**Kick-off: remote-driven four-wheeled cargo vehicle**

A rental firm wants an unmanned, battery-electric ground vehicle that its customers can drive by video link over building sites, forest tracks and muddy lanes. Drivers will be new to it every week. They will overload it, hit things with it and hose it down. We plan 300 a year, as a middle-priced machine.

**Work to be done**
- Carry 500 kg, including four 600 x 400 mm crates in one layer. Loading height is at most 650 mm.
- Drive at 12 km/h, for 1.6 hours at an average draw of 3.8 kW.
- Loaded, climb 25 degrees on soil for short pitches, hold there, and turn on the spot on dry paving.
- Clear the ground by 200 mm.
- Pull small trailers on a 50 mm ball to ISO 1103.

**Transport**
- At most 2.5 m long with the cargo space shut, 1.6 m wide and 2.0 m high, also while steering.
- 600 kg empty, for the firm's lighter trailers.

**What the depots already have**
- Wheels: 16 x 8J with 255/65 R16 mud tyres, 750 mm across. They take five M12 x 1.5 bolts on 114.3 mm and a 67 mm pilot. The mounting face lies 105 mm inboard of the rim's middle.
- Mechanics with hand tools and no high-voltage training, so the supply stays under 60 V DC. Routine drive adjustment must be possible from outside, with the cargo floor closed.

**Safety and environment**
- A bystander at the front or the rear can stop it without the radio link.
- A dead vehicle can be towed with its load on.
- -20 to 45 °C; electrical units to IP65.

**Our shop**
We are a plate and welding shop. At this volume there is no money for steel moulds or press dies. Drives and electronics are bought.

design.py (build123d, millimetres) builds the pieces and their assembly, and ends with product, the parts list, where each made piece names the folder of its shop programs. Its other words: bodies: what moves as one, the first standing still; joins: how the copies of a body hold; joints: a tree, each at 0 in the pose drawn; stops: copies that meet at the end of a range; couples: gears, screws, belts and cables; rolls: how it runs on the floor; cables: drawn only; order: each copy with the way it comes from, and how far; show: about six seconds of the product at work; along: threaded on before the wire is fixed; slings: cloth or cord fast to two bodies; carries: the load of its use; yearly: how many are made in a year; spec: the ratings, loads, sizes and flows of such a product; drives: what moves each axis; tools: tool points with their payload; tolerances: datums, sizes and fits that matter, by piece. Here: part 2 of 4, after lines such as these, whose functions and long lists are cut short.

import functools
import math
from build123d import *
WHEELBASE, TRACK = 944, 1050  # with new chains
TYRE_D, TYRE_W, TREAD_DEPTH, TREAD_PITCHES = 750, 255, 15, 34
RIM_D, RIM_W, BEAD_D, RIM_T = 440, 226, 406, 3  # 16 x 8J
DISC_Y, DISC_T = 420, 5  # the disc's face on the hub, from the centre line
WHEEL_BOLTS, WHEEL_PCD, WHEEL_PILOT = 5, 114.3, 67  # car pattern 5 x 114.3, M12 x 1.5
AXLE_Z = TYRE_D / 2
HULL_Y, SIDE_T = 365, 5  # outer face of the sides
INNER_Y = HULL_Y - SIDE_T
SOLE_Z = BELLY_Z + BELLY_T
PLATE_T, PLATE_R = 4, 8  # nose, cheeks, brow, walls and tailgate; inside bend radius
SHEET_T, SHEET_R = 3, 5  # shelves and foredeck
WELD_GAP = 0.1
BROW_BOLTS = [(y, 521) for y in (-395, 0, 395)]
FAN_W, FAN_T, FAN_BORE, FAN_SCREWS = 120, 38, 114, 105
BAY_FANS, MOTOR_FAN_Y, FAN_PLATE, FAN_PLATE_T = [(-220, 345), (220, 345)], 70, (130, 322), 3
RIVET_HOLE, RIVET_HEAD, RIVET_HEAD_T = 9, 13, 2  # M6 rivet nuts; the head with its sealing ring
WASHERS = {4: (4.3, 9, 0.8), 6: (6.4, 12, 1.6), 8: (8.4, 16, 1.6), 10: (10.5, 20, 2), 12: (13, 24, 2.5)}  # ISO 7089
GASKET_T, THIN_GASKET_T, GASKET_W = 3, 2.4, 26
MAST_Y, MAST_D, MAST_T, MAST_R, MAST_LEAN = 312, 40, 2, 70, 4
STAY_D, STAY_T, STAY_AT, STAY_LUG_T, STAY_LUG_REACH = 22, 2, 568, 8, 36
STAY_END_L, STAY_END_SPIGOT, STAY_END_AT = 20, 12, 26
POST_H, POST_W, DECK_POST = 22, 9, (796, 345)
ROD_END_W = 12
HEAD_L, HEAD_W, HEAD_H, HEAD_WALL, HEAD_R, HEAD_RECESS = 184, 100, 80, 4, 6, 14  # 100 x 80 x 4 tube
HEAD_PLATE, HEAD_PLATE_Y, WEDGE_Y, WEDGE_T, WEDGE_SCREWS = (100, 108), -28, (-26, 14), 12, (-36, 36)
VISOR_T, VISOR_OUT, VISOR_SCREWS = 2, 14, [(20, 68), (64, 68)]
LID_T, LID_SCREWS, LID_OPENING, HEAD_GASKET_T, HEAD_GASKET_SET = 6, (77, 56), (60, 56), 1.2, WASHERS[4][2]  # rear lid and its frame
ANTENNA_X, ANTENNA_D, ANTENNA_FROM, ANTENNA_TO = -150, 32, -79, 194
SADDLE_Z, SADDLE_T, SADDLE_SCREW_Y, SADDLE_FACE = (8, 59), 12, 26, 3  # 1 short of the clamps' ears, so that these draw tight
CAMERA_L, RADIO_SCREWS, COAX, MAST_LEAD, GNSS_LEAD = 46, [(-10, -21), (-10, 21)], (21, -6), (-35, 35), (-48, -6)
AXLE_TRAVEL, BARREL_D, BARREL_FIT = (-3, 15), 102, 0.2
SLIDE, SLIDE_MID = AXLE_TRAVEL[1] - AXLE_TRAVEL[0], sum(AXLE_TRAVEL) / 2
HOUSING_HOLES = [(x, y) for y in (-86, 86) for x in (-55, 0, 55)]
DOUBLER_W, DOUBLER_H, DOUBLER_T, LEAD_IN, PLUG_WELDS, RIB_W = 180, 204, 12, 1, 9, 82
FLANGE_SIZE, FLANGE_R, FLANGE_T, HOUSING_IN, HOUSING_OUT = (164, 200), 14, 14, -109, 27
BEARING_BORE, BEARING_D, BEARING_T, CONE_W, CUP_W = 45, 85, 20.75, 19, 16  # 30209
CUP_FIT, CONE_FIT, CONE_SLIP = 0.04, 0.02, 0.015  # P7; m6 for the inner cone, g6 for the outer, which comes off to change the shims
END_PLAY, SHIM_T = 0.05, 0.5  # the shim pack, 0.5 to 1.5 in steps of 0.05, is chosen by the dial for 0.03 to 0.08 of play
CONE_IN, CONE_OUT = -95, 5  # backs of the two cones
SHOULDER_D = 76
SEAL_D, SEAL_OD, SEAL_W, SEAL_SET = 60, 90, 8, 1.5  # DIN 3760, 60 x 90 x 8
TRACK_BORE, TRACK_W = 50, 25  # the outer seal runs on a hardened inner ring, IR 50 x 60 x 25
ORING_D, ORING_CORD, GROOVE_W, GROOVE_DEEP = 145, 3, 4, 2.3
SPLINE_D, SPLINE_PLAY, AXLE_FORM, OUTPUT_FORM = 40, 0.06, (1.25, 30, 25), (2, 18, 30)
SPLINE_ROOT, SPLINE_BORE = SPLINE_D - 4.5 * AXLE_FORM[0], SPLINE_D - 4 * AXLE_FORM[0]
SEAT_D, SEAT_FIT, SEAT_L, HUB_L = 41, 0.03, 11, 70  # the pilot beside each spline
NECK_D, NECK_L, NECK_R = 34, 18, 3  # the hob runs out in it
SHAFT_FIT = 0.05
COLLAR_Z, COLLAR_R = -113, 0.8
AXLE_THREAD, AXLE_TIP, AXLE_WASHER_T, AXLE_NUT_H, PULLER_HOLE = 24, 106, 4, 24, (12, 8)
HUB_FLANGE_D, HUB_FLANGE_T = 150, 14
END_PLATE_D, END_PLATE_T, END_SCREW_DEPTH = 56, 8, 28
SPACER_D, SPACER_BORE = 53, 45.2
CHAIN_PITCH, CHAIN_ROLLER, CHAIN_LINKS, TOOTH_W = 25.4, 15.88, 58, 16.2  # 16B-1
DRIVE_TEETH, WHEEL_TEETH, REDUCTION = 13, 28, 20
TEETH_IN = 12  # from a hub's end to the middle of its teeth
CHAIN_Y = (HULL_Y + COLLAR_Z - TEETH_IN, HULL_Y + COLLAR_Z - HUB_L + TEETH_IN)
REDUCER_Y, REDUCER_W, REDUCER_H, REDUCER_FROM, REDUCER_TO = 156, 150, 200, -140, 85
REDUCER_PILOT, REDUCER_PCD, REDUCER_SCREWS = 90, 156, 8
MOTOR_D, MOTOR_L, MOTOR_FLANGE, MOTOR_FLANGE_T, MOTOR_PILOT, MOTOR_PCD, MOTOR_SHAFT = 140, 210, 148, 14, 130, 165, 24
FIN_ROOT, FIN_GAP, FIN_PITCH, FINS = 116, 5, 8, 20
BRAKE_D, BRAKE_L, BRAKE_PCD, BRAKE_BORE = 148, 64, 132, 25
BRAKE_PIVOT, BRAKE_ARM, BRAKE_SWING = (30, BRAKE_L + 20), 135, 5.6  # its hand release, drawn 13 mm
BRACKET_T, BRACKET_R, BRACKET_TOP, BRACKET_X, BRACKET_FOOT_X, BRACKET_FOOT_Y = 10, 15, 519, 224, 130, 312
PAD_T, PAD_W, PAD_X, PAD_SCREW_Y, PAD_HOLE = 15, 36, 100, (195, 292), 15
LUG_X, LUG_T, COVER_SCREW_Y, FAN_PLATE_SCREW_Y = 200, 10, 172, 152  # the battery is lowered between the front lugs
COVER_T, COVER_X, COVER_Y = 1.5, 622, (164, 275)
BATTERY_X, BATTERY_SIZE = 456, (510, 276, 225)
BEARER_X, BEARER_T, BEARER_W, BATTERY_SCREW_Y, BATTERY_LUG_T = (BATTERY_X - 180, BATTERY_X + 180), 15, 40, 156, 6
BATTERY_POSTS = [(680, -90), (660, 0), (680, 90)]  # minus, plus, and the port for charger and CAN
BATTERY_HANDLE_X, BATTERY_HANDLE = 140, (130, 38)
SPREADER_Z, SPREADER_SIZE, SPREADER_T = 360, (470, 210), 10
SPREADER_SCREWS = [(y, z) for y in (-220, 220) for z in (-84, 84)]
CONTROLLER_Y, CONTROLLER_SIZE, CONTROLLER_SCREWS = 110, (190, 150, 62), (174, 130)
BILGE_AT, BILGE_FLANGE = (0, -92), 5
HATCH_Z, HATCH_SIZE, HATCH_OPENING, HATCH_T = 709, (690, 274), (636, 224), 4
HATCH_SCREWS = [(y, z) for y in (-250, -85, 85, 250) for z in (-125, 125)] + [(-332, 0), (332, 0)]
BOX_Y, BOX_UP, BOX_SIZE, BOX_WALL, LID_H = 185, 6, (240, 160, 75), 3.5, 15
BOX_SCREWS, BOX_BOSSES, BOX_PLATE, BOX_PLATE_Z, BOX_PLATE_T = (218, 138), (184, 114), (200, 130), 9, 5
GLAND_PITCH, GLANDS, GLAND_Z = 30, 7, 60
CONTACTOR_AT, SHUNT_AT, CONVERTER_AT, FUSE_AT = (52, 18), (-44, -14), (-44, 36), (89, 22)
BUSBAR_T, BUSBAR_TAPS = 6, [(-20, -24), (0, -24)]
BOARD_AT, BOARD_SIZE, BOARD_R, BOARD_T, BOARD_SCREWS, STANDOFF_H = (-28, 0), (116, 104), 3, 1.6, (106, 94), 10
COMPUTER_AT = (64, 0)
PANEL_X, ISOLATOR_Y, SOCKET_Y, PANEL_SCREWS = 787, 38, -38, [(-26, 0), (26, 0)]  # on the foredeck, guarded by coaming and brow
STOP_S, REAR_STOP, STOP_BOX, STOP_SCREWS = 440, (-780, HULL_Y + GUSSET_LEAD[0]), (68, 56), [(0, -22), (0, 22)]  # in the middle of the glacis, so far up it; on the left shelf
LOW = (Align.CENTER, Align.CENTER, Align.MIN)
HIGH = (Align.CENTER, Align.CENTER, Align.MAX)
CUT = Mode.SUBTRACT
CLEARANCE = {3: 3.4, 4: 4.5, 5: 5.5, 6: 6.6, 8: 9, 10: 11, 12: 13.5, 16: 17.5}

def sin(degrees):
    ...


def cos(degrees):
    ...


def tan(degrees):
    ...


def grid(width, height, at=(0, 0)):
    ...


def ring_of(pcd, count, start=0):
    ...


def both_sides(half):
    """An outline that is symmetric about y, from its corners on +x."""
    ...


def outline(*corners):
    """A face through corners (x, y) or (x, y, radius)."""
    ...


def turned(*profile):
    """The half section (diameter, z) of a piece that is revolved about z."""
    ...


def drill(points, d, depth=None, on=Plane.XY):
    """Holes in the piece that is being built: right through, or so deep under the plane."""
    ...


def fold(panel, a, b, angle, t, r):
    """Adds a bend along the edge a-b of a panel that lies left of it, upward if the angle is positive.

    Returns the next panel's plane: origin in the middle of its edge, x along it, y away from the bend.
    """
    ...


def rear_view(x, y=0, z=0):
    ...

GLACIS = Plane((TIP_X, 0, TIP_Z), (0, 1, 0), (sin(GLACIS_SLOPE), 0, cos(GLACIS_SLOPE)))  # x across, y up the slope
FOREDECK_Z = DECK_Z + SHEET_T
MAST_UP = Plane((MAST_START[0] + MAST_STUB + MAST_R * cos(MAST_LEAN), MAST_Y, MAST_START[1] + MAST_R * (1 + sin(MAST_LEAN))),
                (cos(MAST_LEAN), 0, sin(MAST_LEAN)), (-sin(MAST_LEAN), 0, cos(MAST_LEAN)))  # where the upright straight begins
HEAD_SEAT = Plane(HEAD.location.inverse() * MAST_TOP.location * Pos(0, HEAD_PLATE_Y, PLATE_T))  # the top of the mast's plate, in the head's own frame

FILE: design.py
def make_stay_lug():
    """x from the mast's axis, y along it. A third one stands on the foredeck."""
    with BuildPart() as lug:
        extrude(outline((MAST_D / 2, -20), (STAY_LUG_REACH + 12, -11, 10), (STAY_LUG_REACH + 12, 11, 10), (MAST_D / 2, 20)), STAY_LUG_T)
        drill([(STAY_LUG_REACH, 0)], 8.5)
    return lug.part


def stay_layout(post, high, wide, side):
    """For an eye that stands so high on the plane post: the planes of this eye and of the mast's lug (z along their
    bolts), and the centres of the two rod ends beside them."""
    eye, knot = post.from_local_coords((0, 0, high)), MAST_UP.from_local_coords((0, 0, STAY_AT))
    across = (knot - eye).cross(MAST_UP.z_dir).normalized()
    lug = Plane(knot, across.cross(MAST_UP.z_dir), across * side)
    low = Plane(eye, post.z_dir, post.z_dir.cross(knot - eye).normalized())
    return (low, lug, low.from_local_coords((0, 0, (wide + ROD_END_W) / 2)),
            lug.from_local_coords((STAY_LUG_REACH, 0, (STAY_LUG_T + ROD_END_W) / 2)))


POSTS = [Plane(GLACIS.location * Pos(*BROW_BOLTS[0], PLATE_T)), Plane((*DECK_POST, FOREDECK_Z + SHEET_T))]
STAYS = [stay_layout(POSTS[0], POST_H, POST_W, 1), stay_layout(POSTS[1], STAY_LUG_REACH - MAST_D / 2, STAY_LUG_T, -1)]
STAY_L = [round((top - foot).length - 2 * (STAY_END_AT + STAY_END_L)) for _, _, foot, top in STAYS]


def stay_tube(length):
    with BuildPart() as tube:
        Cylinder(STAY_D / 2, length)
        Cylinder(STAY_D / 2 - STAY_T, length, mode=CUT)
    return tube.part


def make_long_stay():
    return stay_tube(STAY_L[0])


def make_short_stay():
    return stay_tube(STAY_L[1])


SPIGOT = STAY_D - 2 * STAY_T - 0.4
STAY_END_PROFILE = [(15, STAY_END_L), (STAY_D, STAY_END_L - 8), (STAY_D, 0), (SPIGOT, 0), (SPIGOT, 1 - STAY_END_SPIGOT), (SPIGOT - 2, -STAY_END_SPIGOT)]


def make_stay_end():
    """Welded into the tube at z = 0, tapped M8 right through."""
    with BuildPart() as end:
        revolve(turned((8, STAY_END_L), *STAY_END_PROFILE, (8, -STAY_END_SPIGOT)), Axis.Z)
    return end.part


def make_rod_end():
    """M8, male: the bore along y, the stud toward -z."""
    with BuildPart() as body:
        Cylinder(12, 9, rotation=(90, 0, 0))
        fillet(body.edges().filter_by(GeomType.CIRCLE), 1.3)
        revolve(turned((0, -10), (8.6, -10), (8, -17), (8, -41), (6.5, -42), (0, -42)), Axis.Z)
        Sphere(7.97, rotation=(90, 0, 0), mode=CUT)
    return body.part


def make_rod_end_ball():
    with BuildPart() as ball:
        Sphere(7.94)
        Box(20, 20, ROD_END_W, mode=Mode.INTERSECT)
        drill([(0, 0)], 8.02)
    return ball.part


def make_eye_bolt():
    """DIN 444 M8 x 42: the bore along z, the shank toward -x."""
    with BuildPart() as bolt:
        Cylinder(9, POST_W)
        with Locations(Location((-6, 0, 0), (0, -90, 0))):
            Cylinder(4, 36, align=LOW)
        drill([(0, 0)], 8.1)
    return bolt.part


HEAD_FACE, LID_X = HEAD_L / 2 - HEAD_RECESS, -HEAD_L / 2 - HEAD_GASKET_SET - LID_T  # outer faces of the front plate and the rear lid


def make_head_shell():
    """Its floor on z = 0."""
    with BuildPart() as shell:
        with BuildSketch(Plane.YZ), Locations((0, HEAD_H / 2)):
            RectangleRounded(HEAD_W, HEAD_H, HEAD_R)
            RectangleRounded(HEAD_W - 2 * HEAD_WALL, HEAD_H - 2 * HEAD_WALL, HEAD_R - HEAD_WALL, mode=CUT)
        extrude(amount=HEAD_L / 2, both=True)
        drill(VISOR_SCREWS, 4, on=Plane.XZ)
        drill([MAST_LEAD, GNSS_LEAD], 12, 2 * HEAD_WALL, Plane.XY.offset(HEAD_WALL + 2))  # M12 x 1.5
    return shell.part


def head_section(t, less=0, opening=False):
    with BuildPart() as plate:
        with BuildSketch():
            RectangleRounded(HEAD_W - 2 * less, HEAD_H - 2 * less, max(HEAD_R - less, 2))
            if opening:
                RectangleRounded(*LID_OPENING, 4, mode=CUT)
        extrude(amount=t)
    return plate.part


def make_head_front():
    with BuildPart() as plate:
        add(head_section(HEAD_WALL, HEAD_WALL + WELD_GAP))
        drill([(0, 0)], 22)  # M22 x 1
    return plate.part


def make_head_frame():
    with BuildPart() as frame:
        add(head_section(LID_T, HEAD_WALL + WELD_GAP, opening=True))
        drill(grid(*LID_SCREWS), 4)
    return frame.part


def make_head_gasket():
    with BuildPart() as gasket:
        add(head_section(HEAD_GASKET_T, opening=True))
        drill(grid(*LID_SCREWS), WASHERS[4][1])
    return gasket.part


def make_head_lid():
    """It closes the rear, and carries the radio inside and the antenna outside."""
    with BuildPart() as lid:
        add(head_section(LID_T))
        drill(grid(*LID_SCREWS), CLEARANCE[4])
        drill(RADIO_SCREWS, 4)
        drill([COAX], 12)  # M12 x 1.5
    return lid.part


def make_antenna_saddle():
    """Origin on the antenna's axis; the coaxial lead passes through the notch."""
    root, ear = LID_X - ANTENNA_X, SADDLE_SCREW_Y + 7
    with BuildPart() as saddle:
        with BuildSketch():
            add(outline((root, -ear), (root, ear), (SADDLE_FACE, ear), (SADDLE_FACE, -ear)))
            Circle(ANTENNA_D / 2, mode=CUT)
            with Locations((27, -ear)):
                SlotCenterToCenter(2 * (ear - COAX[0]), 12, rotation=90, mode=CUT)
        extrude(amount=SADDLE_T)
        drill([(y * SADDLE_SCREW_Y, SADDLE_T / 2) for y in (-1, 1)], 4, 12, rear_view(SADDLE_FACE))
    return saddle.part


def make_head_wedge():
    """Between the mast's plate, on y = 0, and the head's floor."""
    rise = lambda x: -HEAD_SEAT.from_local_coords((x, 0, 0)).Z / HEAD_SEAT.z_dir.Z
    half = HEAD_PLATE[0] / 2 - 4
    with BuildPart() as wedge:
        extrude(outline((-half, 0), (half, 0), (half, rise(half)), (-half, rise(-half))), WEDGE_T)
        drill([(x, WEDGE_T / 2) for x in WEDGE_SCREWS], 5, 12, Plane.XZ)
    return wedge.part


def make_visor():
    """Its crown on the head, z = 0; it reaches forward over the camera."""
    half, r, lip = HEAD_W / 2 - VISOR_T, VISOR_T, 16
    with BuildPart() as visor:
        extrude(outline((-HEAD_L / 2, -half), (HEAD_L / 2 + VISOR_OUT, -half), (HEAD_L / 2 + VISOR_OUT, half), (-HEAD_L / 2, half)), VISOR_T)
        for way in (1, -1):
            ends = [(HEAD_L / 2 + VISOR_OUT, way * half), (-HEAD_L / 2, way * half)][::way]
            side, long = fold(Plane.XY, *ends, -90, VISOR_T, r), (HEAD_L + VISOR_OUT) / 2
            extrude(side * outline((-way * long, 0), (way * long, 0), (way * long, 2), (way * (long - VISOR_OUT - 4), lip, 8), (-way * long, lip, 3)), VISOR_T)
        drill([(x, z - HEAD_H) for x, z in VISOR_SCREWS], CLEARANCE[4], on=Plane.XZ)
    return visor.part


def make_antenna():
    """The radio's dipole in the tube, the satellite helix in the wider cap."""
    with BuildPart() as antenna:
        revolve(turned((0, ANTENNA_FROM), (ANTENNA_D, ANTENNA_FROM, 2), (ANTENNA_D, ANTENNA_FROM + 32), (ANTENNA_D - 3, ANTENNA_FROM + 34),
                       (ANTENNA_D, ANTENNA_FROM + 36), (ANTENNA_D, ANTENNA_TO - 34), (43, ANTENNA_TO - 34), (43, ANTENNA_TO, 10), (0, ANTENNA_TO)), Axis.Z)
    return antenna.part


def make_saddle_clamp():
    """Round z; its ears lie on x = 2, the band goes round -x."""
    with BuildPart() as clamp:
        with BuildSketch():
            Circle(ANTENNA_D / 2 + 2)
            with Locations((1, 0)):
                Rectangle(2, 2 * SADDLE_SCREW_Y + 14)
            Circle(ANTENNA_D / 2, mode=CUT)
            with Locations((22, 0)):
                Rectangle(40, 80, mode=CUT)
        extrude(amount=SADDLE_T / 2, both=True)
        drill([(-SADDLE_SCREW_Y, 0), (SADDLE_SCREW_Y, 0)], CLEARANCE[4], on=Plane.YZ)
    return clamp.part


def make_camera():
    """Sealed barrel camera: the bezel on z = 0, an M22 x 1 body behind it."""
    with BuildPart() as camera:
        revolve(turned((0, -CAMERA_L), (22, -CAMERA_L), (22, 0), (40, 0), (40, 11, 2), (26, 11), (24, 8), (0, 9)), Axis.Z)
    return camera.part


# ================================================================ wheels and axles
def make_tyre():
    """Mud tyre about z: shoulder lugs that run down the sidewall, two rows of slanted blocks between them."""
    crown, half, bead = TYRE_D - 2 * TREAD_DEPTH, TYRE_W / 2, RIM_W / 2 - 11
    outer = [(BEAD_D, bead - 14), (BEAD_D, bead), (RIM_D + 2, bead), (RIM_D + 8, bead + 11, 3), (550, half + 4, 130), (crown - 8, half - 13, 22), (crown, 0)]
    inner = [(crown - 24, 0), (crown - 36, half - 28), (550, half - 9), (RIM_D + 10, bead - 8)]
    top, step = TYRE_D / 2, 360 / TREAD_PITCHES
    with BuildPart(mode=Mode.PRIVATE) as lugs:
        with BuildSketch(Plane.XZ):  # the shoulder, in section
            Polygon((top - 22, 46), (top - 1.5, 46), (top - 5, half - 17), (top - 13, half - 9), (top - 33, half - 4), (top - 34, half - 8),
                    (top - 39, half - 7), (top - 40, half - 2), (top - 57, half + 1), (top - 63, half - 8), (top - 28, half - 24), align=None)
        extrude(amount=30, both=True)
        extrude(Plane.YZ.offset(top - 70) * outline((-22, 58), (8, 46), (24, 56), (24, half + 2), (-24, half + 2)), 80, mode=Mode.INTERSECT)
        extrude(Plane.YZ.offset(top - 22) * outline((-34, 30), (-20, 46), (2, 37), (34, -2), (16, -10), (-2, 6), (-16, 5)), 20.6)
    with BuildPart() as tyre:
        revolve(turned(*outer, *[(c[0], -c[1], *c[2:]) for c in outer[-2::-1]], *[(c[0], -c[1], *c[2:]) for c in inner[:0:-1]], *inner), Axis.Z)
        with Locations(*[Rot(0, 0, step * (k + flip / 2)) * Rot(180 * flip, 0, 0) for k in range(TREAD_PITCHES) for flip in (0, 1)]):
            add(lugs.part)
    return tyre.part


def make_rim():
    """Deep-dish steel wheel about z, outward up: flanges, bead seats, well, and the disc far inside."""
    half, bead, seat = RIM_W / 2, RIM_W / 2 - 11, DISC_Y - TRACK / 2
    t, well = 2 * RIM_T, BEAD_D - 38
    with BuildPart() as rim:
        revolve(turned((RIM_D, half), (RIM_D, bead), (BEAD_D, bead), (BEAD_D, 76), (BEAD_D - 12, 68), (BEAD_D - 14, 50), (well, 40), (well, -20),
                       (BEAD_D, -48), (BEAD_D, -bead), (RIM_D, -bead), (RIM_D, -half), (RIM_D - t, -half), (RIM_D - 2 * t, -bead - RIM_T),
                       (BEAD_D - t, -bead - RIM_T, 4), (BEAD_D - t, -72), (240, -88), (190, seat), (WHEEL_PILOT + 0.2, seat), (WHEEL_PILOT + 0.2, seat + DISC_T),
                       (188, seat + DISC_T), (204, -91), (238, -83), (BEAD_D - 20, -67), (BEAD_D - t, -50), (well - t, -22), (well - t, 42, 8),
                       (BEAD_D - 14 - t, 52, 6), (BEAD_D - 12 - t, 70), (BEAD_D - t, 78), (BEAD_D - t, bead + RIM_T, 6),
                       (RIM_D - 2 * t, bead + RIM_T, 3), (RIM_D - t, half)), Axis.Z)
        drill(ring_of(WHEEL_PCD, WHEEL_BOLTS), 13.5)
        with Locations(*[(x, y, seat + DISC_T) for x, y in ring_of(WHEEL_PCD, WHEEL_BOLTS)]):
            Cone(6.75, 6.75 + 4 * tan(30), 4, align=HIGH, mode=CUT)  # 60 degree seats
        with BuildSketch(Plane.XY.offset(-95)), PolarLocations(158, 4, 45):
            SlotOverall(70, 48, rotation=90)
        extrude(amount=32, mode=CUT)
    return rim.part


def make_wheel_bolt():
    with BuildPart() as bolt:
        revolve(turned((0, -22), (10.5, -22), (12, -21), (12, -4), (13.5, -4), (13.5 + 12 * tan(30), 2), (0, 2)), Axis.Z)
        with BuildSketch(Plane.XY.offset(2)):
            RegularPolygon(8.5, 6, major_radius=False)
        extrude(amount=13)
    return bolt.part


CUP_IN, CUP_OUT = CONE_IN + BEARING_T, CONE_OUT - BEARING_T - END_PLAY
CUP_SEAT, CONE_SEAT, SLIP_SEAT, BARREL = BEARING_D - CUP_FIT, BEARING_BORE + CONE_FIT, BEARING_BORE - CONE_SLIP, BARREL_D - BARREL_FIT
DOUBLER_Z = -SIDE_T - DOUBLER_T
HOUSING_SKIN_IN = [(BARREL - 4, HOUSING_IN), (BARREL - 2, HOUSING_IN + 1), (BARREL - 2, DOUBLER_Z - 6), (BARREL, DOUBLER_Z - 2), (BARREL, 0)]
HOUSING_SKIN_OUT = [(BARREL_D - 2, HOUSING_OUT), (BARREL_D, HOUSING_OUT - 1), (BARREL_D, FLANGE_T + 3), (BARREL_D + 6, FLANGE_T)]
HOUSING_BORE_IN, HOUSING_BORE_OUT = (
    [(SEAL_OD + 1.5, end), (SEAL_OD, end + way * SEAL_SET), (SEAL_OD, end + way * (SEAL_SET + SEAL_W)), (CUP_SEAT + 1, end + way * (SEAL_SET + SEAL_W)),
     (CUP_SEAT, end + way * (SEAL_SET + SEAL_W + 1)), (CUP_SEAT, cup), (SHOULDER_D, cup)] for end, cup, way in ((HOUSING_IN, CUP_IN, 1), (HOUSING_OUT, CUP_OUT, -1)))


def make_axle_housing():
    """Its flange is slotted along x, and sealed on the hull's side by an O-ring round the opening."""
    with BuildPart() as housing:
        with BuildSketch():
            RectangleRounded(*FLANGE_SIZE, FLANGE_R)
            Circle(BARREL / 2 - 2, mode=CUT)
            with Locations(*HOUSING_HOLES):
                SlotCenterToCenter(SLIDE, CLEARANCE[12], mode=CUT)
        extrude(amount=FLANGE_T)
        revolve(turned(*HOUSING_SKIN_IN, *HOUSING_SKIN_OUT[::-1], *HOUSING_BORE_OUT, *HOUSING_BORE_IN[::-1]), Axis.Z)
        with BuildSketch():
            Circle(ORING_D / 2 + GROOVE_W)
            Circle(ORING_D / 2, mode=CUT)
        extrude(amount=GROOVE_DEEP, mode=CUT)
    return housing.part


# form, the shaft's tooth on the pitch circle, root and tip diameters
AXLE_TOOTH, OUTPUT_TOOTH = math.pi * AXLE_FORM[0] / 2, 4.18
SHAFT_SPLINE, HUB_SPLINE = (AXLE_FORM, AXLE_TOOTH - SPLINE_PLAY, SPLINE_ROOT, SPLINE_D + 0.4), (AXLE_FORM, AXLE_TOOTH, SPLINE_BORE, SPLINE_D + 0.5)
OUTPUT_SPLINE, TWIN_SPLINE, OUTPUT_D = (OUTPUT_FORM, OUTPUT_TOOTH - SPLINE_PLAY, 35.5, SPLINE_D), (OUTPUT_FORM, OUTPUT_TOOTH, 36, SPLINE_D), SPLINE_D - 0.4


def spline_teeth(form, thick, root, tip):
    """For each tooth, three points up one flank and three down the other; a gap lies on +x."""
    module, teeth, angle = form
    involute = lambda d: tan(a := math.degrees(math.acos(module * teeth * cos(angle) / d))) - math.radians(a)
    flank = [(d / 2, math.degrees(thick / module / teeth + involute(module * teeth) - involute(d))) for d in (root, (root + tip) / 2, tip)]
    return [[Vector(r, 0).rotate(Axis.Z, 360 * (k + 0.5) / teeth + way * half) for way in (-1, 1) for r, half in flank[::-way]] for k in range(teeth)]


def spline(form, thick, root, tip):
    teeth = spline_teeth(form, thick, root, tip)
    with BuildSketch() as section:
        with BuildLine():
            for tooth, following in zip(teeth, teeth[1:] + teeth[:1]):
                ThreePointArc(*tooth[:3])
                RadiusArc(tooth[2], tooth[3], -tip / 2)
                ThreePointArc(*tooth[3:])
                RadiusArc(tooth[5], following[0], -root / 2)
        make_face()
    return section.sketch


def spline_gaps(*sizes):
    """What the hob takes from a shaft."""
    with BuildSketch() as gaps:
        Circle(SPLINE_D / 2 + 0.4)
        add(spline(*sizes), mode=CUT)
    return gaps.sketch


SEAT = SEAT_D - SEAT_FIT
AXLE_END, HUB_START, HUB_END = COLLAR_Z - HUB_L + 2, CONE_OUT + 2, CONE_OUT + HUB_L
AXLE_NECKS = (COLLAR_Z - SEAT_L - NECK_L / 2, HUB_START + SEAT_L + NECK_L / 2)
AXLE_SPLINES = [(AXLE_END, AXLE_NECKS[0] - NECK_L / 2 + NECK_R), (AXLE_NECKS[1] + NECK_L / 2 - NECK_R, HUB_END - 2)]
PRESS_TO = CONE_IN + CONE_W
AXLE_OUTER = [(AXLE_THREAD - 3, AXLE_TIP), (AXLE_THREAD, AXLE_TIP - 1.5), (AXLE_THREAD, HUB_END - 2), (SPLINE_D - 3, HUB_END - 2), (SPLINE_D, HUB_END - 3.5),
              (SPLINE_D, AXLE_NECKS[1] + 1), (SEAT, AXLE_NECKS[1]), (SEAT, CONE_OUT + 1), (BEARING_BORE - 1.5, CONE_OUT - 0.75), (SLIP_SEAT, CONE_OUT - 2),
              (SLIP_SEAT, PRESS_TO + 1), (CONE_SEAT, PRESS_TO), (CONE_SEAT, CONE_IN), (SEAL_D - 3, CONE_IN), (SEAL_D, CONE_IN - 4)]
AXLE_INNER = [(SPLINE_D - 3, AXLE_END), (SPLINE_D, AXLE_END + 1.5), (SPLINE_D, AXLE_NECKS[0] - 1), (SEAT, AXLE_NECKS[0]), (SEAT, COLLAR_Z),
              (SEAL_D - 3, COLLAR_Z), (SEAL_D, COLLAR_Z + 4)]


def keyway(z, shaft_d, w, deep, long):
    """Cuts a closed keyway on the +x side of the shaft that is being built."""
    with Locations(Plane.YZ.offset(shaft_d / 2 - deep)), Locations((0, z)):
        add(key(w, 2 * deep, long), mode=CUT)


def key(w, h, long):
    """DIN 6885 A, its length along y."""
    with BuildPart() as bar:
        with BuildSketch():
            SlotOverall(long, w, rotation=90)
        extrude(amount=h)
    return bar.part


def make_axle():
    """The sprocket's spline and pilot, seal collar, bearing seats, the hub's pilot and spline, and the M24 x 1.5 thread."""
    with BuildPart() as axle:
        revolve(turned((0, AXLE_TIP), *AXLE_OUTER, *AXLE_INNER[::-1], (0, AXLE_END)), Axis.Z)
        circles = axle.edges().filter_by(GeomType.CIRCLE)
        fillet([circles.filter_by_position(Axis.Z, z - 0.1, z + 0.1).sort_by(SortBy.RADIUS)[0] for z in (COLLAR_Z, CONE_IN, HUB_END - 2)], COLLAR_R)
        with BuildSketch(Plane.XZ), Locations(*[(NECK_D / 2 + NECK_R, z) for z in AXLE_NECKS]):
            SlotOverall(NECK_L, 2 * NECK_R, rotation=90)
        revolve(axis=Axis.Z, mode=CUT)
        for start, end in AXLE_SPLINES:
            extrude(Plane.XY.offset(start) * spline_gaps(*SHAFT_SPLINE), end - start, mode=CUT)
        drill([(0, 0)], 12, END_SCREW_DEPTH, Plane((0, 0, AXLE_END), z_dir=(0, 0, -1)))
        drill([(0, 0)], *PULLER_HOLE, Plane.XY.offset(AXLE_TIP))
    return axle.part


HUB_FACE, HUB_NECK, HUB_SHOULDER = DISC_Y - HULL_Y, TRACK_BORE + 0.03, CONE_OUT + TRACK_W
HUB_SKIN_IN = [(HUB_NECK - 1, HUB_START), (HUB_NECK, HUB_START + 1.5), (HUB_NECK, HUB_SHOULDER), (SEAL_D + 2, HUB_SHOULDER), (SEAL_D + 2, HUB_FACE - HUB_FLANGE_T - 4),
               (SEAL_D + 10, HUB_FACE - HUB_FLANGE_T), (HUB_FLANGE_D - 2, HUB_FACE - HUB_FLANGE_T), (HUB_FLANGE_D, HUB_FACE - HUB_FLANGE_T + 1)]
HUB_SKIN_OUT = [(WHEEL_PILOT - 2, HUB_END), (WHEEL_PILOT, HUB_END - 1), (WHEEL_PILOT, HUB_FACE), (HUB_FLANGE_D - 2, HUB_FACE), (HUB_FLANGE_D, HUB_FACE - 1)]
HUB_BORE = [(SEAT_D + 1, HUB_START), (SEAT_D, HUB_START + 0.5), (SEAT_D, HUB_START + SEAT_L + 1), (SPLINE_BORE, HUB_START + SEAT_L + 3.5), (SPLINE_BORE, HUB_END)]


def make_hub():
    """The seal's ring is pressed on its neck, and stands proud of it: the ring alone bears on the outer cone."""
    with BuildPart() as hub:
        revolve(turned(*HUB_SKIN_IN, *HUB_SKIN_OUT[::-1], *HUB_BORE[::-1]), Axis.Z)
        extrude(spline(*HUB_SPLINE), HUB_END, mode=CUT)
        drill(ring_of(WHEEL_PCD, WHEEL_BOLTS), 12)  # M12 x 1.5
    return hub.part


def make_seal_ring():
    with BuildPart() as ring:
        revolve(turned((TRACK_BORE, 0), (SEAL_D - 1.5, 0), (SEAL_D, 2.5), (SEAL_D, TRACK_W - 2.5), (SEAL_D - 1.5, TRACK_W), (TRACK_BORE, TRACK_W)), Axis.Z)
    return ring.part


SPACER_L = CONE_OUT - CONE_IN - 2 * CONE_W - SHIM_T


def make_bearing_spacer():
    """Shorter than any pair of bearings needs: shims make up the rest."""
    with BuildPart() as spacer:
        Cylinder(SPACER_D / 2, SPACER_L, align=LOW)
        drill([(0, 0)], SPACER_BORE)
    return spacer.part


def make_end_plate():
    with BuildPart() as plate:
        Cylinder(END_PLATE_D / 2, END_PLATE_T, align=LOW)
        drill([(0, 0)], CLEARANCE[12])
    return plate.part


def make_bearing_cup():
    """30209, its back on z = 0."""
    with BuildPart() as cup:
        revolve(turned((69.1, 0), (BEARING_D, 0, 1.5), (BEARING_D, CUP_W), (77.6, CUP_W)), Axis.Z)
    return cup.part


def make_bearing_cone():
    """With its rollers and cage as one ring."""
    front = BEARING_T - CONE_W
    with BuildPart() as cone:
        revolve(turned((BEARING_BORE, front), (55, front), (55, 3), (67, 3), (71.2, 4.2), (77.8, 16.6), (73, 18.4), (64.5, 18.4), (64.5, BEARING_T),
                       (BEARING_BORE, BEARING_T, 1.5)), Axis.Z)
    return cone.part


def make_shaft_seal():
    """Type AS, its air side on z = 0."""
    with BuildPart() as seal:
        revolve(turned((SEAL_D, 0.3), (SEAL_D + 4, 0), (SEAL_OD - 1.5, 0), (SEAL_OD, 0.8), (SEAL_OD, SEAL_W), (SEAL_OD - 7, SEAL_W), (SEAL_OD - 7, 2.2), (SEAL_D + 5, 2.2),
                       (SEAL_D + 6, 7), (SEAL_D + 3.5, 7.6), (SEAL_D, 6), (SEAL_D, 5.4), (SEAL_D + 3, 2), (SEAL_D, 0.9)), Axis.Z)
    return seal.part


# ================================================================ chains and sprockets
def pitch_r(teeth):
    return CHAIN_PITCH / 2 / sin(180 / teeth)


def chain_path():
    """Clockwise round the drive sprocket and the wheel sprocket: for each its centre, teeth, and the angles at which the chain comes and leaves."""
    slant = math.degrees(math.asin((pitch_r(WHEEL_TEETH) - pitch_r(DRIVE_TEETH)) / (WHEELBASE / 2)))
    return [(Vector(0, 0), DRIVE_TEETH, 270 - slant, 90 + slant), (Vector(WHEELBASE / 2, 0), WHEEL_TEETH, 90 + slant, -90 - slant)]


def chain_pins():
    """The pins' places, with a tooth gap of the drive sprocket straight up, and the angle of a gap on each sprocket. The runs' sag of 2% is drawn straight."""
    path = chain_path()
    run = (CHAIN_LINKS - sum((comes - leaves) * teeth / 360 for _, teeth, comes, leaves in path)) / 2
    step = WHEELBASE / 2 * sin(path[0][3]) / run
    ahead, pins, gaps = (path[0][2] - 90) * DRIVE_TEETH / 360 % 1, [], []
    for centre, teeth, comes, leaves in path:
        on = lambda angle: centre + Vector(cos(angle), sin(angle)) * pitch_r(teeth)
        wrap = (comes - leaves) * teeth / 360
        gaps.append(comes - ahead * 360 / teeth)
        while ahead < wrap + run:
            pins.append(on(comes - ahead * 360 / teeth) if ahead < wrap else on(leaves) + Vector(sin(leaves), -cos(leaves)) * (ahead - wrap) * step)
            ahead += 1
        ahead -= wrap + run
    return pins[:CHAIN_LINKS], gaps


PINS, (_, WHEEL_GAP) = chain_pins()


def make_chain():
    links = [Location((a + b) / 2, (0, 0, math.degrees(math.atan2((b - a).Y, (b - a).X)))) for a, b in zip(PINS, PINS[1:] + PINS[:1])]
    with BuildSketch(mode=Mode.PRIVATE) as plate:
        SlotCenterToCenter(CHAIN_PITCH, 21)
        with Locations((0, 21.1), (0, -21.1)):
            Circle(CHAIN_PITCH / 2, mode=CUT)
    with BuildPart() as chain:
        for places, start, t in ((links[::2], 8.5, 4), (links[1::2], 12.8, 3.1)):
            extrude([Pos(0, 0, z) * place * plate.face() for z in (start, -start - t) for place in places], t, dir=(0, 0, 1))
        with Locations(*PINS):
            Cylinder(CHAIN_ROLLER / 2, 18)
            Cylinder(4.14, 36)
    return chain.part


def toothed_disc(teeth):
    """ISO 606 teeth about z, a gap on +x."""
    p, seat, flank = pitch_r(teeth), 0.51 * CHAIN_ROLLER, 0.12 * CHAIN_ROLLER * (teeth + 2)
    tips, half = p + 0.35 * CHAIN_ROLLER, 70 - 45 / teeth
    end = Vector(p - seat * cos(half), seat * sin(half))
    centre = Vector(p - (seat + flank) * cos(half), (seat + flank) * sin(half))
    turn = math.degrees(math.atan2(centre.Y, centre.X) - math.acos((centre.length ** 2 + tips ** 2 - flank ** 2) / (2 * centre.length * tips)))
    tip = Vector(cos(turn), sin(turn)) * tips
    under = lambda v: Vector(v.X, -v.Y)
    with BuildPart() as disc:
        with BuildSketch():
            with BuildLine():
                for k in range(teeth):
                    at = lambda v, more=0: v.rotate(Axis.Z, 360 * (k + more) / teeth)
                    RadiusArc(at(under(tip)), at(under(end)), -flank)
                    ThreePointArc(at(under(end)), at(Vector(p - seat, 0)), at(end))
                    RadiusArc(at(end), at(tip), -flank)
                    Line(at(tip), at(under(tip), 1))
            make_face()
        extrude(amount=TOOTH_W / 2, both=True)
    return disc.part


def make_wheel_sprocket():
    with BuildPart() as sprocket:
        add(toothed_disc(WHEEL_TEETH))
        with Locations((0, 0, -TEETH_IN)):
            Cylinder(33, HUB_L, align=LOW)
        drill(ring_of(132, 7), 46)
        extrude(spline(*HUB_SPLINE), HUB_L, both=True, mode=CUT)
        for z, way in ((-TEETH_IN, 1), (HUB_L - TEETH_IN, -1)):  # a pilot bore with its lead-in at each end: it goes on either way round
            revolve(turned((0, z), (SEAT_D + 2, z), (SEAT_D, z + way), (SEAT_D, z + way * (SEAT_L + 1)),
                           (SPLINE_BORE - 1, z + way * (SEAT_L + 4)), (0, z + way * (SEAT_L + 4))), Axis.Z, mode=CUT)
    return sprocket.part


def make_twin_sprocket():
    with BuildPart() as sprocket:
        Cylinder(33, HUB_L, align=LOW)
        with Locations((0, 0, TEETH_IN), (0, 0, HUB_L - TEETH_IN)):
            add(toothed_disc(DRIVE_TEETH))
        extrude(spline(*TWIN_SPLINE), HUB_L, mode=CUT)
    return sprocket.part


# ================================================================ drive unit; x forward, y up from the output, z outward from the reducer's face
PAD_TOP = SOLE_Z + PAD_T
REDUCER_BOLTS = ring_of(REDUCER_PCD, REDUCER_SCREWS, 180 / REDUCER_SCREWS)


def make_drive_bracket():
    low, top = PAD_TOP + BRACKET_T + BRACKET_R - AXLE_Z, BRACKET_TOP - AXLE_Z
    start = REDUCER_Y + BRACKET_T + BRACKET_R
    with BuildPart() as bracket:
        extrude(outline(*both_sides([(BRACKET_FOOT_X, low), (BRACKET_FOOT_X, -60, 30), (108, -20, 30), (108, 40, 30), (BRACKET_X, top - 18, 8), (BRACKET_X, top),
                                     (170, top, 20), (80, 100, 30)])), BRACKET_T)
        drill([(0, 0)], REDUCER_PILOT + 0.5)
        drill(REDUCER_BOLTS, CLEARANCE[10])
        foot = fold(Plane.XY, (-BRACKET_FOOT_X, low), (BRACKET_FOOT_X, low), 90, BRACKET_T, BRACKET_R)
        with BuildSketch(foot):
            add(outline(*both_sides([(BRACKET_FOOT_X, 0), (BRACKET_FOOT_X, BRACKET_FOOT_Y - start, 10)])))
            with Locations((0, 76)):
                RectangleRounded(136, 76, 20, mode=CUT)
            with Locations(*[(x, y - start) for x in (-PAD_X, PAD_X) for y in PAD_SCREW_Y]):
                Circle(PAD_HOLE / 2, mode=CUT)
        extrude(amount=BRACKET_T)
    return bracket.part


def make_drive_bearer():
    """Across the belly, under both brackets; its ends are welded to the hull's sides, which take the chains' tilting moment."""
    with BuildPart() as bearer:
        Box(PAD_W, 2 * INNER_Y, PAD_T, align=LOW)
        drill([(0, way * y) for way in (-1, 1) for y in PAD_SCREW_Y], 12)
    return bearer.part

def make_cover_lug():
    """On the bracket's top edge: the chain cover lies on it, and on the rear ones the fan plate. y from the centre line."""
    with BuildPart() as lug:
        extrude(outline(*both_sides([(20, FAN_PLATE_SCREW_Y - 8, 5), (20, COVER_SCREW_Y + 8, 5)])), LUG_T)
        drill([(0, FAN_PLATE_SCREW_Y), (0, COVER_SCREW_Y)], 6)
    return lug.part


MOTOR_FANS, FAN_PLATE_HOLES = [(0, -MOTOR_FAN_Y), (0, MOTOR_FAN_Y)], [(0, -FAN_PLATE_SCREW_Y), (0, FAN_PLATE_SCREW_Y)]


def make_fan_plate():
    """Across the two brackets; a fan hangs under it over each motor."""
    with BuildPart() as plate:
        with BuildSketch():
            RectangleRounded(*FAN_PLATE, 8)
        extrude(amount=FAN_PLATE_T)
        drill(MOTOR_FANS, FAN_BORE)
        drill([p for at in MOTOR_FANS for p in grid(FAN_SCREWS, FAN_SCREWS, at)], 4)
        drill(FAN_PLATE_HOLES, 8.5)
    return plate.part


def make_chain_cover():
    """y from the centre line; a skirt outside and a flap at each end."""
    r = 2
    near, far, half = COVER_Y[0], COVER_Y[1] - r - COVER_T, COVER_X - r - COVER_T
    with BuildPart() as cover:
        extrude(outline(*both_sides([(half, near), (half, far - 3), (half - 3, far - 3, 1), (half - 3, far)])), COVER_T)
        drill([(-LUG_X, COVER_SCREW_Y), (LUG_X, COVER_SCREW_Y)], CLEARANCE[6])
        for way in (1, -1):
            flap = fold(Plane.XY, *[(way * half, near), (way * half, far - 3)][::way], -90, COVER_T, r)
            extrude(flap * outline(*both_sides([((far - 3 - near) / 2, 0), ((far - 3 - near) / 2, 60, 6)])), COVER_T)
        skirt = fold(Plane.XY, (half - 3, far), (3 - half, far), -90, COVER_T, r)
        extrude(skirt * outline(*both_sides([(half - 3, 0), (half - 3, 60, 6)])), COVER_T)
    return cover.part


MOTOR_FACE = Plane((REDUCER_FROM, 0, -REDUCER_W / 2), (0, 0, 1), (-1, 0, 0))  # on the reducer, looking out
MOTOR_BOLTS = ring_of(MOTOR_PCD, 4, 45)
OUTPUT_SEAT = CHAIN_Y[1] - TEETH_IN - REDUCER_Y


def make_reducer_case():
    with BuildPart() as case:
        extrude(outline((REDUCER_FROM, -REDUCER_W / 2), (-100, -REDUCER_W / 2), (-70, -REDUCER_H / 2, 20), (REDUCER_TO, -REDUCER_H / 2, 40),
                        (REDUCER_TO, REDUCER_H / 2, 40), (-70, REDUCER_H / 2, 20), (-100, REDUCER_W / 2), (REDUCER_FROM, REDUCER_W / 2)), -REDUCER_W)
        Cylinder(REDUCER_PILOT / 2, 6, align=LOW)
        drill([(0, 0)], 146, 112, Plane.XY.offset(-22))
        drill([(0, 0)], 50.1, 150, Plane.XY.offset(6))
        drill([(0, 0)], MOTOR_PILOT, 5, MOTOR_FACE)
        drill([(0, 0)], 48.1, 60.1, MOTOR_FACE)
        drill([(0, 0)], 40.1, 100, MOTOR_FACE)
        drill(MOTOR_BOLTS, 10, 22, MOTOR_FACE)
        drill(REDUCER_BOLTS, 10, 18)
    return case.part


def make_reducer_output():
    end = OUTPUT_SEAT + HUB_L - 2
    with BuildPart() as shaft:
        revolve(turned((0, -143.9), (50, -143.9), (50, -54), (140, -54), (140, -30), (50, -30), (50, OUTPUT_SEAT), (OUTPUT_D, OUTPUT_SEAT),
                       (OUTPUT_D, end - 1.5), (OUTPUT_D - 3, end), (0, end)), Axis.Z)
        extrude(Plane.XY.offset(OUTPUT_SEAT) * spline_gaps(*OUTPUT_SPLINE), HUB_L, mode=CUT)
        drill([(0, 0)], 12, END_SCREW_DEPTH, Plane.XY.offset(end))
    return shaft.part


def make_reducer_input():
    """z from the motor's face into the case."""
    with BuildPart() as pinion:
        revolve(turned((MOTOR_SHAFT, 4), (48, 4), (48, 60), (40, 60), (40, 95), (32, 99), (0, 99), (0, 54), (MOTOR_SHAFT, 54)), Axis.Z)
        with Locations((0, 0, 4)):
            Box(MOTOR_SHAFT / 2 + 3.3, 8, 50, align=(Align.MIN, Align.CENTER, Align.MIN), mode=CUT)
    return pinion.part


TERMINAL_Z, TERMINAL_TOP = -165, 92
BRAKE_BOLTS = ring_of(BRAKE_PCD, 3, 90)


def make_motor_stator():
    """The flange on z = 0, the shaft toward +z, the terminal block toward +y."""
    with BuildPart() as motor:
        revolve(turned((30.1, 3.5), (MOTOR_PILOT - 0.05, 3.5), (MOTOR_PILOT - 0.05, 0), (MOTOR_D, 0), (MOTOR_D, 22 - MOTOR_L), (BRAKE_D, 22 - MOTOR_L),
                       (BRAKE_D, -MOTOR_L), (30.1, -MOTOR_L), (30.1, -175), (82, -175), (82, -35), (30.1, -35)), Axis.Z)
        with BuildSketch(*[Plane.XY.offset(-26 - k * FIN_PITCH) for k in range(FINS)]):
            Circle(MOTOR_D / 2 + 1)
            Circle(FIN_ROOT / 2, mode=CUT)
        extrude(amount=-FIN_GAP, mode=CUT)
        with BuildSketch():
            RectangleRounded(MOTOR_FLANGE, MOTOR_FLANGE, 14)
            Circle(MOTOR_D / 2 - 10, mode=CUT)
        extrude(amount=-MOTOR_FLANGE_T)
        with Locations((0, (55 + TERMINAL_TOP) / 2, TERMINAL_Z + 15)):
            Box(96, TERMINAL_TOP - 55, 60)
        drill(MOTOR_BOLTS, CLEARANCE[10], 20)
        drill(BRAKE_BOLTS, 6, 20, Plane((0, 0, -MOTOR_L), (-1, 0, 0), (0, 0, -1)))
    return motor.part


MOTOR_KEY, BRAKE_KEY = 28, -MOTOR_L - 22


def make_motor_rotor():
    with BuildPart() as rotor:
        revolve(turned((0, 50), (MOTOR_SHAFT - 2, 50), (MOTOR_SHAFT - SHAFT_FIT, 49), (MOTOR_SHAFT - SHAFT_FIT, 4), (30, 4), (30, -35.2), (80, -35.2), (80, -174.8),
                       (30, -174.8), (30, -MOTOR_L - 9), (BRAKE_BORE - SHAFT_FIT, -MOTOR_L - 9), (BRAKE_BORE - SHAFT_FIT, -MOTOR_L - 38), (BRAKE_BORE - 2, -MOTOR_L - 39),
                       (0, -MOTOR_L - 39)), Axis.Z)
        keyway(MOTOR_KEY, MOTOR_SHAFT, 8, 4, 40)
        keyway(BRAKE_KEY, BRAKE_BORE, 8, 4, 20)
    return rotor.part


def make_brake_body():
    """Flange on z = 0, armature and coil beyond the disc; a ring round the disc and a closed back seal it."""
    with BuildPart() as body:
        revolve(turned((46, 0), (BRAKE_D, 0), (BRAKE_D, 9), (46, 9)), Axis.Z)
        revolve(turned((46, 19.2), (BRAKE_D, 19.2), (BRAKE_D, BRAKE_L, 3), (0, BRAKE_L), (0, BRAKE_L - 3), (46, BRAKE_L - 3)), Axis.Z)
        revolve(turned((BRAKE_D - 4, 9), (BRAKE_D, 9), (BRAKE_D, 19.2), (BRAKE_D - 4, 19.2)), Axis.Z)
        with Locations(*[(x, y, 9) for x, y in BRAKE_BOLTS]):
            Cylinder(5.5, 11, align=LOW)
        with Locations(*[(x, BRAKE_PIVOT[0], BRAKE_L) for x in (-13.2, 13.2)]):
            Box(6, 16, BRAKE_PIVOT[1] + 8 - BRAKE_L, align=LOW)
        with Locations(Location((0, *BRAKE_PIVOT), (0, 90, 0))):
            Cylinder(3, 28)
        extrude(outline(*both_sides([(14, 4 - BRAKE_D / 2), (9, BRAKE_PIVOT[0] - BRAKE_ARM - 9, 6)])), 9)  # the release cable's wire ends in this tab
        drill(BRAKE_BOLTS, 6.4)
    return body.part


def make_brake_lever():
    """The hand release, on the brake's back: pressed toward it, it draws the armature off the disc."""
    with BuildPart() as lever:
        with Locations((0, BRAKE_PIVOT[0] - BRAKE_ARM / 2, BRAKE_PIVOT[1])):
            Box(20, BRAKE_ARM + 18, 5)
        with Locations(Location((0, *BRAKE_PIVOT), (0, 90, 0))):
            Cylinder(7, 20)
        drill([BRAKE_PIVOT], 6.1, on=Plane.YZ)
    return lever.part


def make_brake_disc():
    """Released: it runs clear of flange and armature."""
    with BuildPart() as disc:
        revolve(turned((0, 9.25), (115, 9.25), (115, 18.95), (42, 18.95), (42, 34), (0, 34)), Axis.Z)
        drill([(0, 0)], BRAKE_BORE)
        Box(BRAKE_BORE / 2 + 3.3, 8, 2 * BRAKE_L, align=(Align.MIN, Align.CENTER, Align.CENTER), mode=CUT)
    return disc.part


# ================================================================ battery
BATTERY_HOLES = [(0, -BATTERY_SCREW_Y), (0, BATTERY_SCREW_Y)]


def battery_strip(t, d, more):
    with BuildPart() as bar:
        with BuildSketch():
            RectangleRounded(BEARER_W, 2 * (BATTERY_SCREW_Y + more), 4)
        extrude(amount=t)
        drill(BATTERY_HOLES, d)
    return bar.part


def make_battery_bearer():
    return battery_strip(BEARER_T, 10, 18)


def make_battery_pad():
    return battery_strip(GASKET_T, WASHERS[10][1], 16)


def make_battery():
    """Four lugs and two lifting handles on its steel case; the plus post carries the 300 A terminal fuse."""
    long, wide, high = BATTERY_SIZE
    with BuildPart() as pack:
        Box(long, wide, high, align=LOW)
        fillet(pack.edges().filter_by(Axis.Z), 6)
        with Locations(*[(x - BATTERY_X, 0) for x in BEARER_X]):
            add(battery_strip(BATTERY_LUG_T, CLEARANCE[10] + 1, 14))
        with Locations(*[(x - BATTERY_X, y, high) for x, y in BATTERY_POSTS]):
            Cylinder(13, 26, align=LOW)
        with BuildSketch(*[Plane.YZ.offset(way * BATTERY_HANDLE_X) for way in (-1, 1)]):
            add(outline(*both_sides([(BATTERY_HANDLE[0] / 2, high), (BATTERY_HANDLE[0] / 2, high + BATTERY_HANDLE[1], 16)])))
            add(outline(*both_sides([(BATTERY_HANDLE[0] / 2 - 10, high), (BATTERY_HANDLE[0] / 2 - 10, high + BATTERY_HANDLE[1] - 10, 6)])), mode=CUT)
        extrude(amount=6, both=True)
    return pack.part


# ================================================================ motor controllers
CONTROLLER_HOLES = [p for y in (-CONTROLLER_Y, CONTROLLER_Y) for p in grid(*CONTROLLER_SCREWS, (y, 5))]
BILGE_HOLES = [(BILGE_AT[0] + y, BILGE_AT[1]) for y in (-20, 20)]


def make_heat_spreader():
    with BuildPart() as spreader:
        with BuildSketch():
            RectangleRounded(*SPREADER_SIZE, 8)
        extrude(amount=SPREADER_T)
        drill(SPREADER_SCREWS, CLEARANCE[6])
        drill(CONTROLLER_HOLES + BILGE_HOLES, 6)
    return spreader.part


def make_controller():
    """Base plate on z = 0; supply and signal sockets on top (+y), the three phases on its face."""
    wide, high, deep = CONTROLLER_SIZE
    with BuildPart() as case:
        with BuildSketch():
            RectangleRounded(wide, high, 6)
        extrude(amount=7)
        with BuildSketch():
            RectangleRounded(wide - 34, high - 8, 10)
        extrude(amount=deep)
        with Locations(*[(k * 10, -24, deep) for k in range(-6, 7)]):
            Box(6, 104, 18, align=HIGH, mode=CUT)  # fins
        with Locations(*[(x, 45, deep) for x in (-26, 0, 26)]):
            Cylinder(10, 16, align=LOW)
        with Locations((55, 45, deep)):
            Cylinder(8, 16, align=LOW)
        with Locations(*[Location((x, high / 2 - 4, 36), (-90, 0, 0)) for x in (-40, 0, 40)]):
            Cylinder(10, 14, align=LOW)
        drill(grid(*CONTROLLER_SCREWS), CLEARANCE[6])
    return case.part


def flanged_block(size, holes, d, flange=4):
    """A potted unit with a base flange, along x."""
    with BuildPart() as unit:
        Box(*size, align=LOW)
        fillet(unit.edges().filter_by(Axis.Z), 3)
        with BuildSketch():
            RectangleRounded(holes + 2.4 * d, min(size[1], 24), 3)
        extrude(amount=flange)
        drill([(-holes / 2, 0), (holes / 2, 0)], CLEARANCE[d])
    return unit.part


def make_bilge_sensor():
    return flanged_block((24, 22, 22), BILGE_HOLES[1][0] - BILGE_HOLES[0][0], 6, BILGE_FLANGE)


def make_radio():
    return flanged_block((32, 38, 30), RADIO_SCREWS[1][1] - RADIO_SCREWS[0][1], 4)


# ================================================================ hatch with the power box and the control box
BOXES = [(-BOX_Y, BOX_UP), (BOX_Y, BOX_UP)]
UNIT_HOLES = {"contactor": 70, "shunt": 84, "converter": 84, "fuse": 38, "computer": 110}
GLAND_X = [(k - (GLANDS - 1) / 2) * GLAND_PITCH for k in range(GLANDS)]


def pair(at, unit, upright=False):
    half = UNIT_HOLES[unit] / 2
    return [(at[0], at[1] + d) if upright else (at[0] + d, at[1]) for d in (-half, half)]


POWER_HOLES = pair(CONTACTOR_AT, "contactor", True) + pair(SHUNT_AT, "shunt") + pair(CONVERTER_AT, "converter") + pair(FUSE_AT, "fuse", True)
COMPUTER_HOLES = pair(COMPUTER_AT, "computer", True)
BOX_HOLES = [p for at in BOXES for p in grid(*BOX_SCREWS, at)]


def make_hatch():
    with BuildPart() as hatch:
        with BuildSketch():
            RectangleRounded(*HATCH_SIZE, 12)
        extrude(amount=HATCH_T)
        drill(HATCH_SCREWS + BOX_HOLES, CLEARANCE[6])
    return hatch.part


def make_hatch_gasket():
    with BuildPart() as gasket:
        with BuildSketch():
            RectangleRounded(*HATCH_SIZE, 12)
            RectangleRounded(*HATCH_OPENING, 12, mode=CUT)
        extrude(amount=GASKET_T)
        drill(HATCH_SCREWS, RIVET_HEAD + 1)
    return gasket.part


def make_box_pad():
    with BuildPart() as pad:
        with BuildSketch():
            RectangleRounded(*BOX_SIZE[:2], 10)
        extrude(amount=THIN_GASKET_T)
        drill(grid(*BOX_SCREWS), WASHERS[6][1])
    return pad.part


GLAND_WALL = Plane((0, -BOX_SIZE[1] / 2, GLAND_Z), (1, 0, 0), (0, -1, 0))
VENT_WALL = Plane((0, BOX_SIZE[1] / 2, GLAND_Z), (1, 0, 0), (0, 1, 0))


def box_shell(high):
    wide, tall, _ = BOX_SIZE
    with BuildPart() as shell:
        with BuildSketch():
            RectangleRounded(wide, tall, 10)
        extrude(amount=high)
        with BuildSketch(Plane.XY.offset(BOX_WALL)):
            RectangleRounded(wide - 2 * BOX_WALL, tall - 2 * BOX_WALL, 6)
            with Locations(*grid(BOX_SCREWS[0] + 4, BOX_SCREWS[1] + 4)):
                RectangleRounded(19, 19, 4, mode=CUT)
        extrude(amount=high, mode=CUT)
    return shell.part


def make_enclosure():
    with BuildPart() as box:
        add(box_shell(BOX_SIZE[2]))
        with Locations(*grid(*BOX_BOSSES)):
            Cylinder(5, BOX_PLATE_Z, align=LOW)
        drill(grid(*BOX_BOSSES), 4, 7, Plane.XY.offset(BOX_PLATE_Z))
        drill(grid(*BOX_SCREWS), 6, 14, Plane.XY.offset(BOX_SIZE[2]))
        drill(grid(*BOX_SCREWS), 6, 14, Plane.XY.offset(14))
        drill([(x, 0) for x in GLAND_X], 20, BOX_WALL + 1, GLAND_WALL)
        drill([(0, 0)], 12, BOX_WALL + 1, VENT_WALL)
    return box.part


def make_enclosure_lid():
    with BuildPart() as lid:
        add(box_shell(LID_H))
        drill(grid(*BOX_SCREWS), CLEARANCE[6])
    return lid.part


def mounting_plate(m4, m3=()):
    with BuildPart() as plate:
        with BuildSketch():
            RectangleRounded(*BOX_PLATE, 4)
        extrude(amount=BOX_PLATE_T)
        drill(grid(*BOX_BOSSES), CLEARANCE[4])
        drill(m4, 4)
        if m3:
            drill(m3, 3)
    return plate.part


def make_power_plate():
    return mounting_plate(POWER_HOLES)


def make_control_plate():
    return mounting_plate(COMPUTER_HOLES, grid(*BOARD_SCREWS, BOARD_AT))


POST_TOP = 40  # the terminals of contactor and shunt, over the plate
CONTACTOR_POSTS, SHUNT_POSTS = (-14, 14), (-24, 24)


def make_contactor():
    with BuildPart() as contactor:
        Cylinder(27, POST_TOP - 6, align=LOW)
        with BuildSketch():
            SlotOverall(UNIT_HOLES["contactor"] + 14, 24, rotation=90)
        extrude(amount=4)
        with Locations(*[(x, 0) for x in CONTACTOR_POSTS]):
            Cylinder(8, POST_TOP, align=LOW)
        Box(2, 44, POST_TOP + 14, align=LOW)  # the barrier between the posts, which also stops the lug turning
        drill(pair((0, 0), "contactor", True), CLEARANCE[4])
        drill([(x, 0) for x in CONTACTOR_POSTS], 8, 14, Plane.XY.offset(POST_TOP))
    return contactor.part


def make_shunt():
    with BuildPart() as shunt:
        add(flanged_block((72, 26, POST_TOP - 16), UNIT_HOLES["shunt"], 4))
        with Locations(*[(x, 0) for x in SHUNT_POSTS]):
            Box(20, 20, POST_TOP, align=LOW)
        with Locations((0, 0, POST_TOP - 9)):
            Box(30, 18, 2)
        drill([(x, 0) for x in SHUNT_POSTS], 8, 14, Plane.XY.offset(POST_TOP))
    return shunt.part


def make_converter():
    return flanged_block((72, 52, 30), UNIT_HOLES["converter"], 4)


def make_fuse_holder():
    return flanged_block((26, 14, 18), UNIT_HOLES["fuse"], 4)


def make_computer():
    return flanged_block((98, 52, 34), UNIT_HOLES["computer"], 4)


def make_busbar():
    """One hole for the post, two tapped ones for the controllers' leads; it reaches away from the other post."""
    (far, low), half = BUSBAR_TAPS[0], 10
    with BuildPart() as bar:
        extrude(outline((half, 11, 5), (-half, 11, 5), (-half, low + half, 3), (far - half, low + half, 4), (far - half, low - half, 4), (half, low - half, 4)), BUSBAR_T)
        drill([(0, 0)], CLEARANCE[8])
        drill(BUSBAR_TAPS, 6)
    return bar.part


def make_control_board():
    with BuildPart() as board:
        with BuildSketch():
            RectangleRounded(*BOARD_SIZE, BOARD_R)
        extrude(amount=BOARD_T)
        drill(grid(*BOARD_SCREWS), 3.2)
    return board.part


def make_standoff():
    with BuildPart() as post:
        with BuildSketch():
            RegularPolygon(2.75, 6, major_radius=False)
        extrude(amount=STANDOFF_H)
        Cylinder(1.5, 6, align=HIGH)
        drill([(0, 0)], 3, 7, Plane.XY.offset(STANDOFF_H))
    return post.part


def panel_unit(deep):
    """Flange under the foredeck on z = 0, a 30 mm neck through it toward -z."""
    with BuildPart() as unit:
        with BuildSketch():
            SlotOverall(70, 44)
        extrude(amount=12)
        Cylinder(21, deep, align=LOW)
        Cylinder(15, SHEET_T + 8, align=HIGH)
        drill(PANEL_SCREWS, 6, 10, Plane.XY.offset(10))
    return unit.part


def make_isolator():
    with BuildPart() as switch:
        add(panel_unit(44))
        with Locations((-11, 0), (11, 0)):
            Cylinder(8, 62, align=LOW)
        drill([(0, 0)], 12.1, 20, Plane.XY.offset(8 - SHEET_T))
        drill([(0, 0)], 18.2, 4.2, Plane.XY.offset(8.1 - SHEET_T))
    return switch.part


def make_isolator_knob():
    with BuildPart() as handle:
        with Locations((0, 0, 8 - SHEET_T)):
            Cylinder(6, 18, align=HIGH)
            Cylinder(9, 4, align=HIGH)
        with Locations((0, 0, -SHEET_T - 8.2)):
            Cylinder(14.5, 4, align=HIGH)
        with BuildSketch(Plane.XY.offset(-SHEET_T - 8.2)):
            SlotOverall(28, 9, rotation=90)
        extrude(amount=-18)
    return handle.part


def make_charge_socket():
    with BuildPart() as socket:
        add(panel_unit(40))
        drill([(0, 0)], 24, 7, Plane((0, 0, -SHEET_T - 8), z_dir=(0, 0, -1)))
    return socket.part


def make_socket_cap():
    """Moulded 3% under the socket's 30 mm."""
    with BuildPart() as cap:
        revolve(turned((0, -SHEET_T - 8), (29.1, -SHEET_T - 8), (29.1, -SHEET_T - 1), (36, -SHEET_T - 1), (36, -SHEET_T - 12, 2), (0, -SHEET_T - 12)), Axis.Z)
    return cap.part


def make_stop_body():
    """The sealed box with its contacts; the lead leaves through a nipple in its base."""
    wide, top = STOP_BOX
    with BuildPart() as body:
        Box(wide, wide, top, align=LOW)
        fillet(body.edges().filter_by(Axis.Z), 6)
        revolve(turned((0, top), (29.5, top), (29.5, top + 11, 1.2), (18.3, top + 11), (18.3, top + 5), (0, top + 5)), Axis.Z)
        Cylinder(6, SHEET_T + 2, align=HIGH)
        drill([(0, 0)], 7, 30, Plane.XY.offset(12))
        drill(STOP_SCREWS, 6, 12, Plane.XY.offset(12))
    return body.part


def make_stop_head():
    with BuildPart() as head:
        revolve(turned((0, 10), (18, 10), (18, 20), (40, 20, 1.5), (40, 39, 9), (0, 39)), Axis.Z)
    return head.part


# ================================================================ standard parts
def screw(d, length, head, socket, deep=None):
    with BuildPart() as part:
        revolve(turned((0, -length), (d - 0.15 * d, -length), (d, 0.075 * d - length), (d, 0), *head, (0, head[-1][1])), Axis.Z)
        with BuildSketch(Plane.XY.offset(head[-1][1])):
            RegularPolygon(socket / 2, 6, major_radius=False)
        extrude(amount=-(deep or 0.55 * head[-1][1]), mode=CUT)
    return part.part


@functools.cache
def cap_screw(d, length):
    """ISO 4762"""
    head, socket = {3: (5.5, 2.5), 4: (7, 3), 6: (10, 5), 8: (13, 6), 10: (16, 8), 12: (18, 10)}[d]
    return screw(d, length, [(head, 0), (head, 0.9 * d), (head - 0.2 * d, d)], socket)


@functools.cache
def button_screw(d, length):
    """ISO 7380"""
    head, socket = {4: (7.6, 2.5), 5: (9.5, 3), 6: (10.5, 4), 8: (14, 5)}[d]
    return screw(d, length, [(head, 0), (head, 0.1 * d), (0.82 * head, 0.38 * d), (0.52 * head, 0.55 * d)], socket)


def hexagon(flats, high, bore=0):
    with BuildPart() as part:
        with BuildSketch():
            RegularPolygon(flats / 2, 6, major_radius=False)
            if bore:
                Circle(bore / 2, mode=CUT)
        extrude(amount=high)
    return part.part


@functools.cache
def hex_bolt(d, length):
    """ISO 4017"""
    with BuildPart() as bolt:
        add(hexagon(*{6: (10, 4), 8: (13, 5.3), 10: (16, 6.4), 12: (18, 7.5), 16: (24, 10)}[d]))
        revolve(turned((0, -length), (d - 1.2, -length), (d, 0.6 - length), (d, 0), (0, 0)), Axis.Z)
    return bolt.part
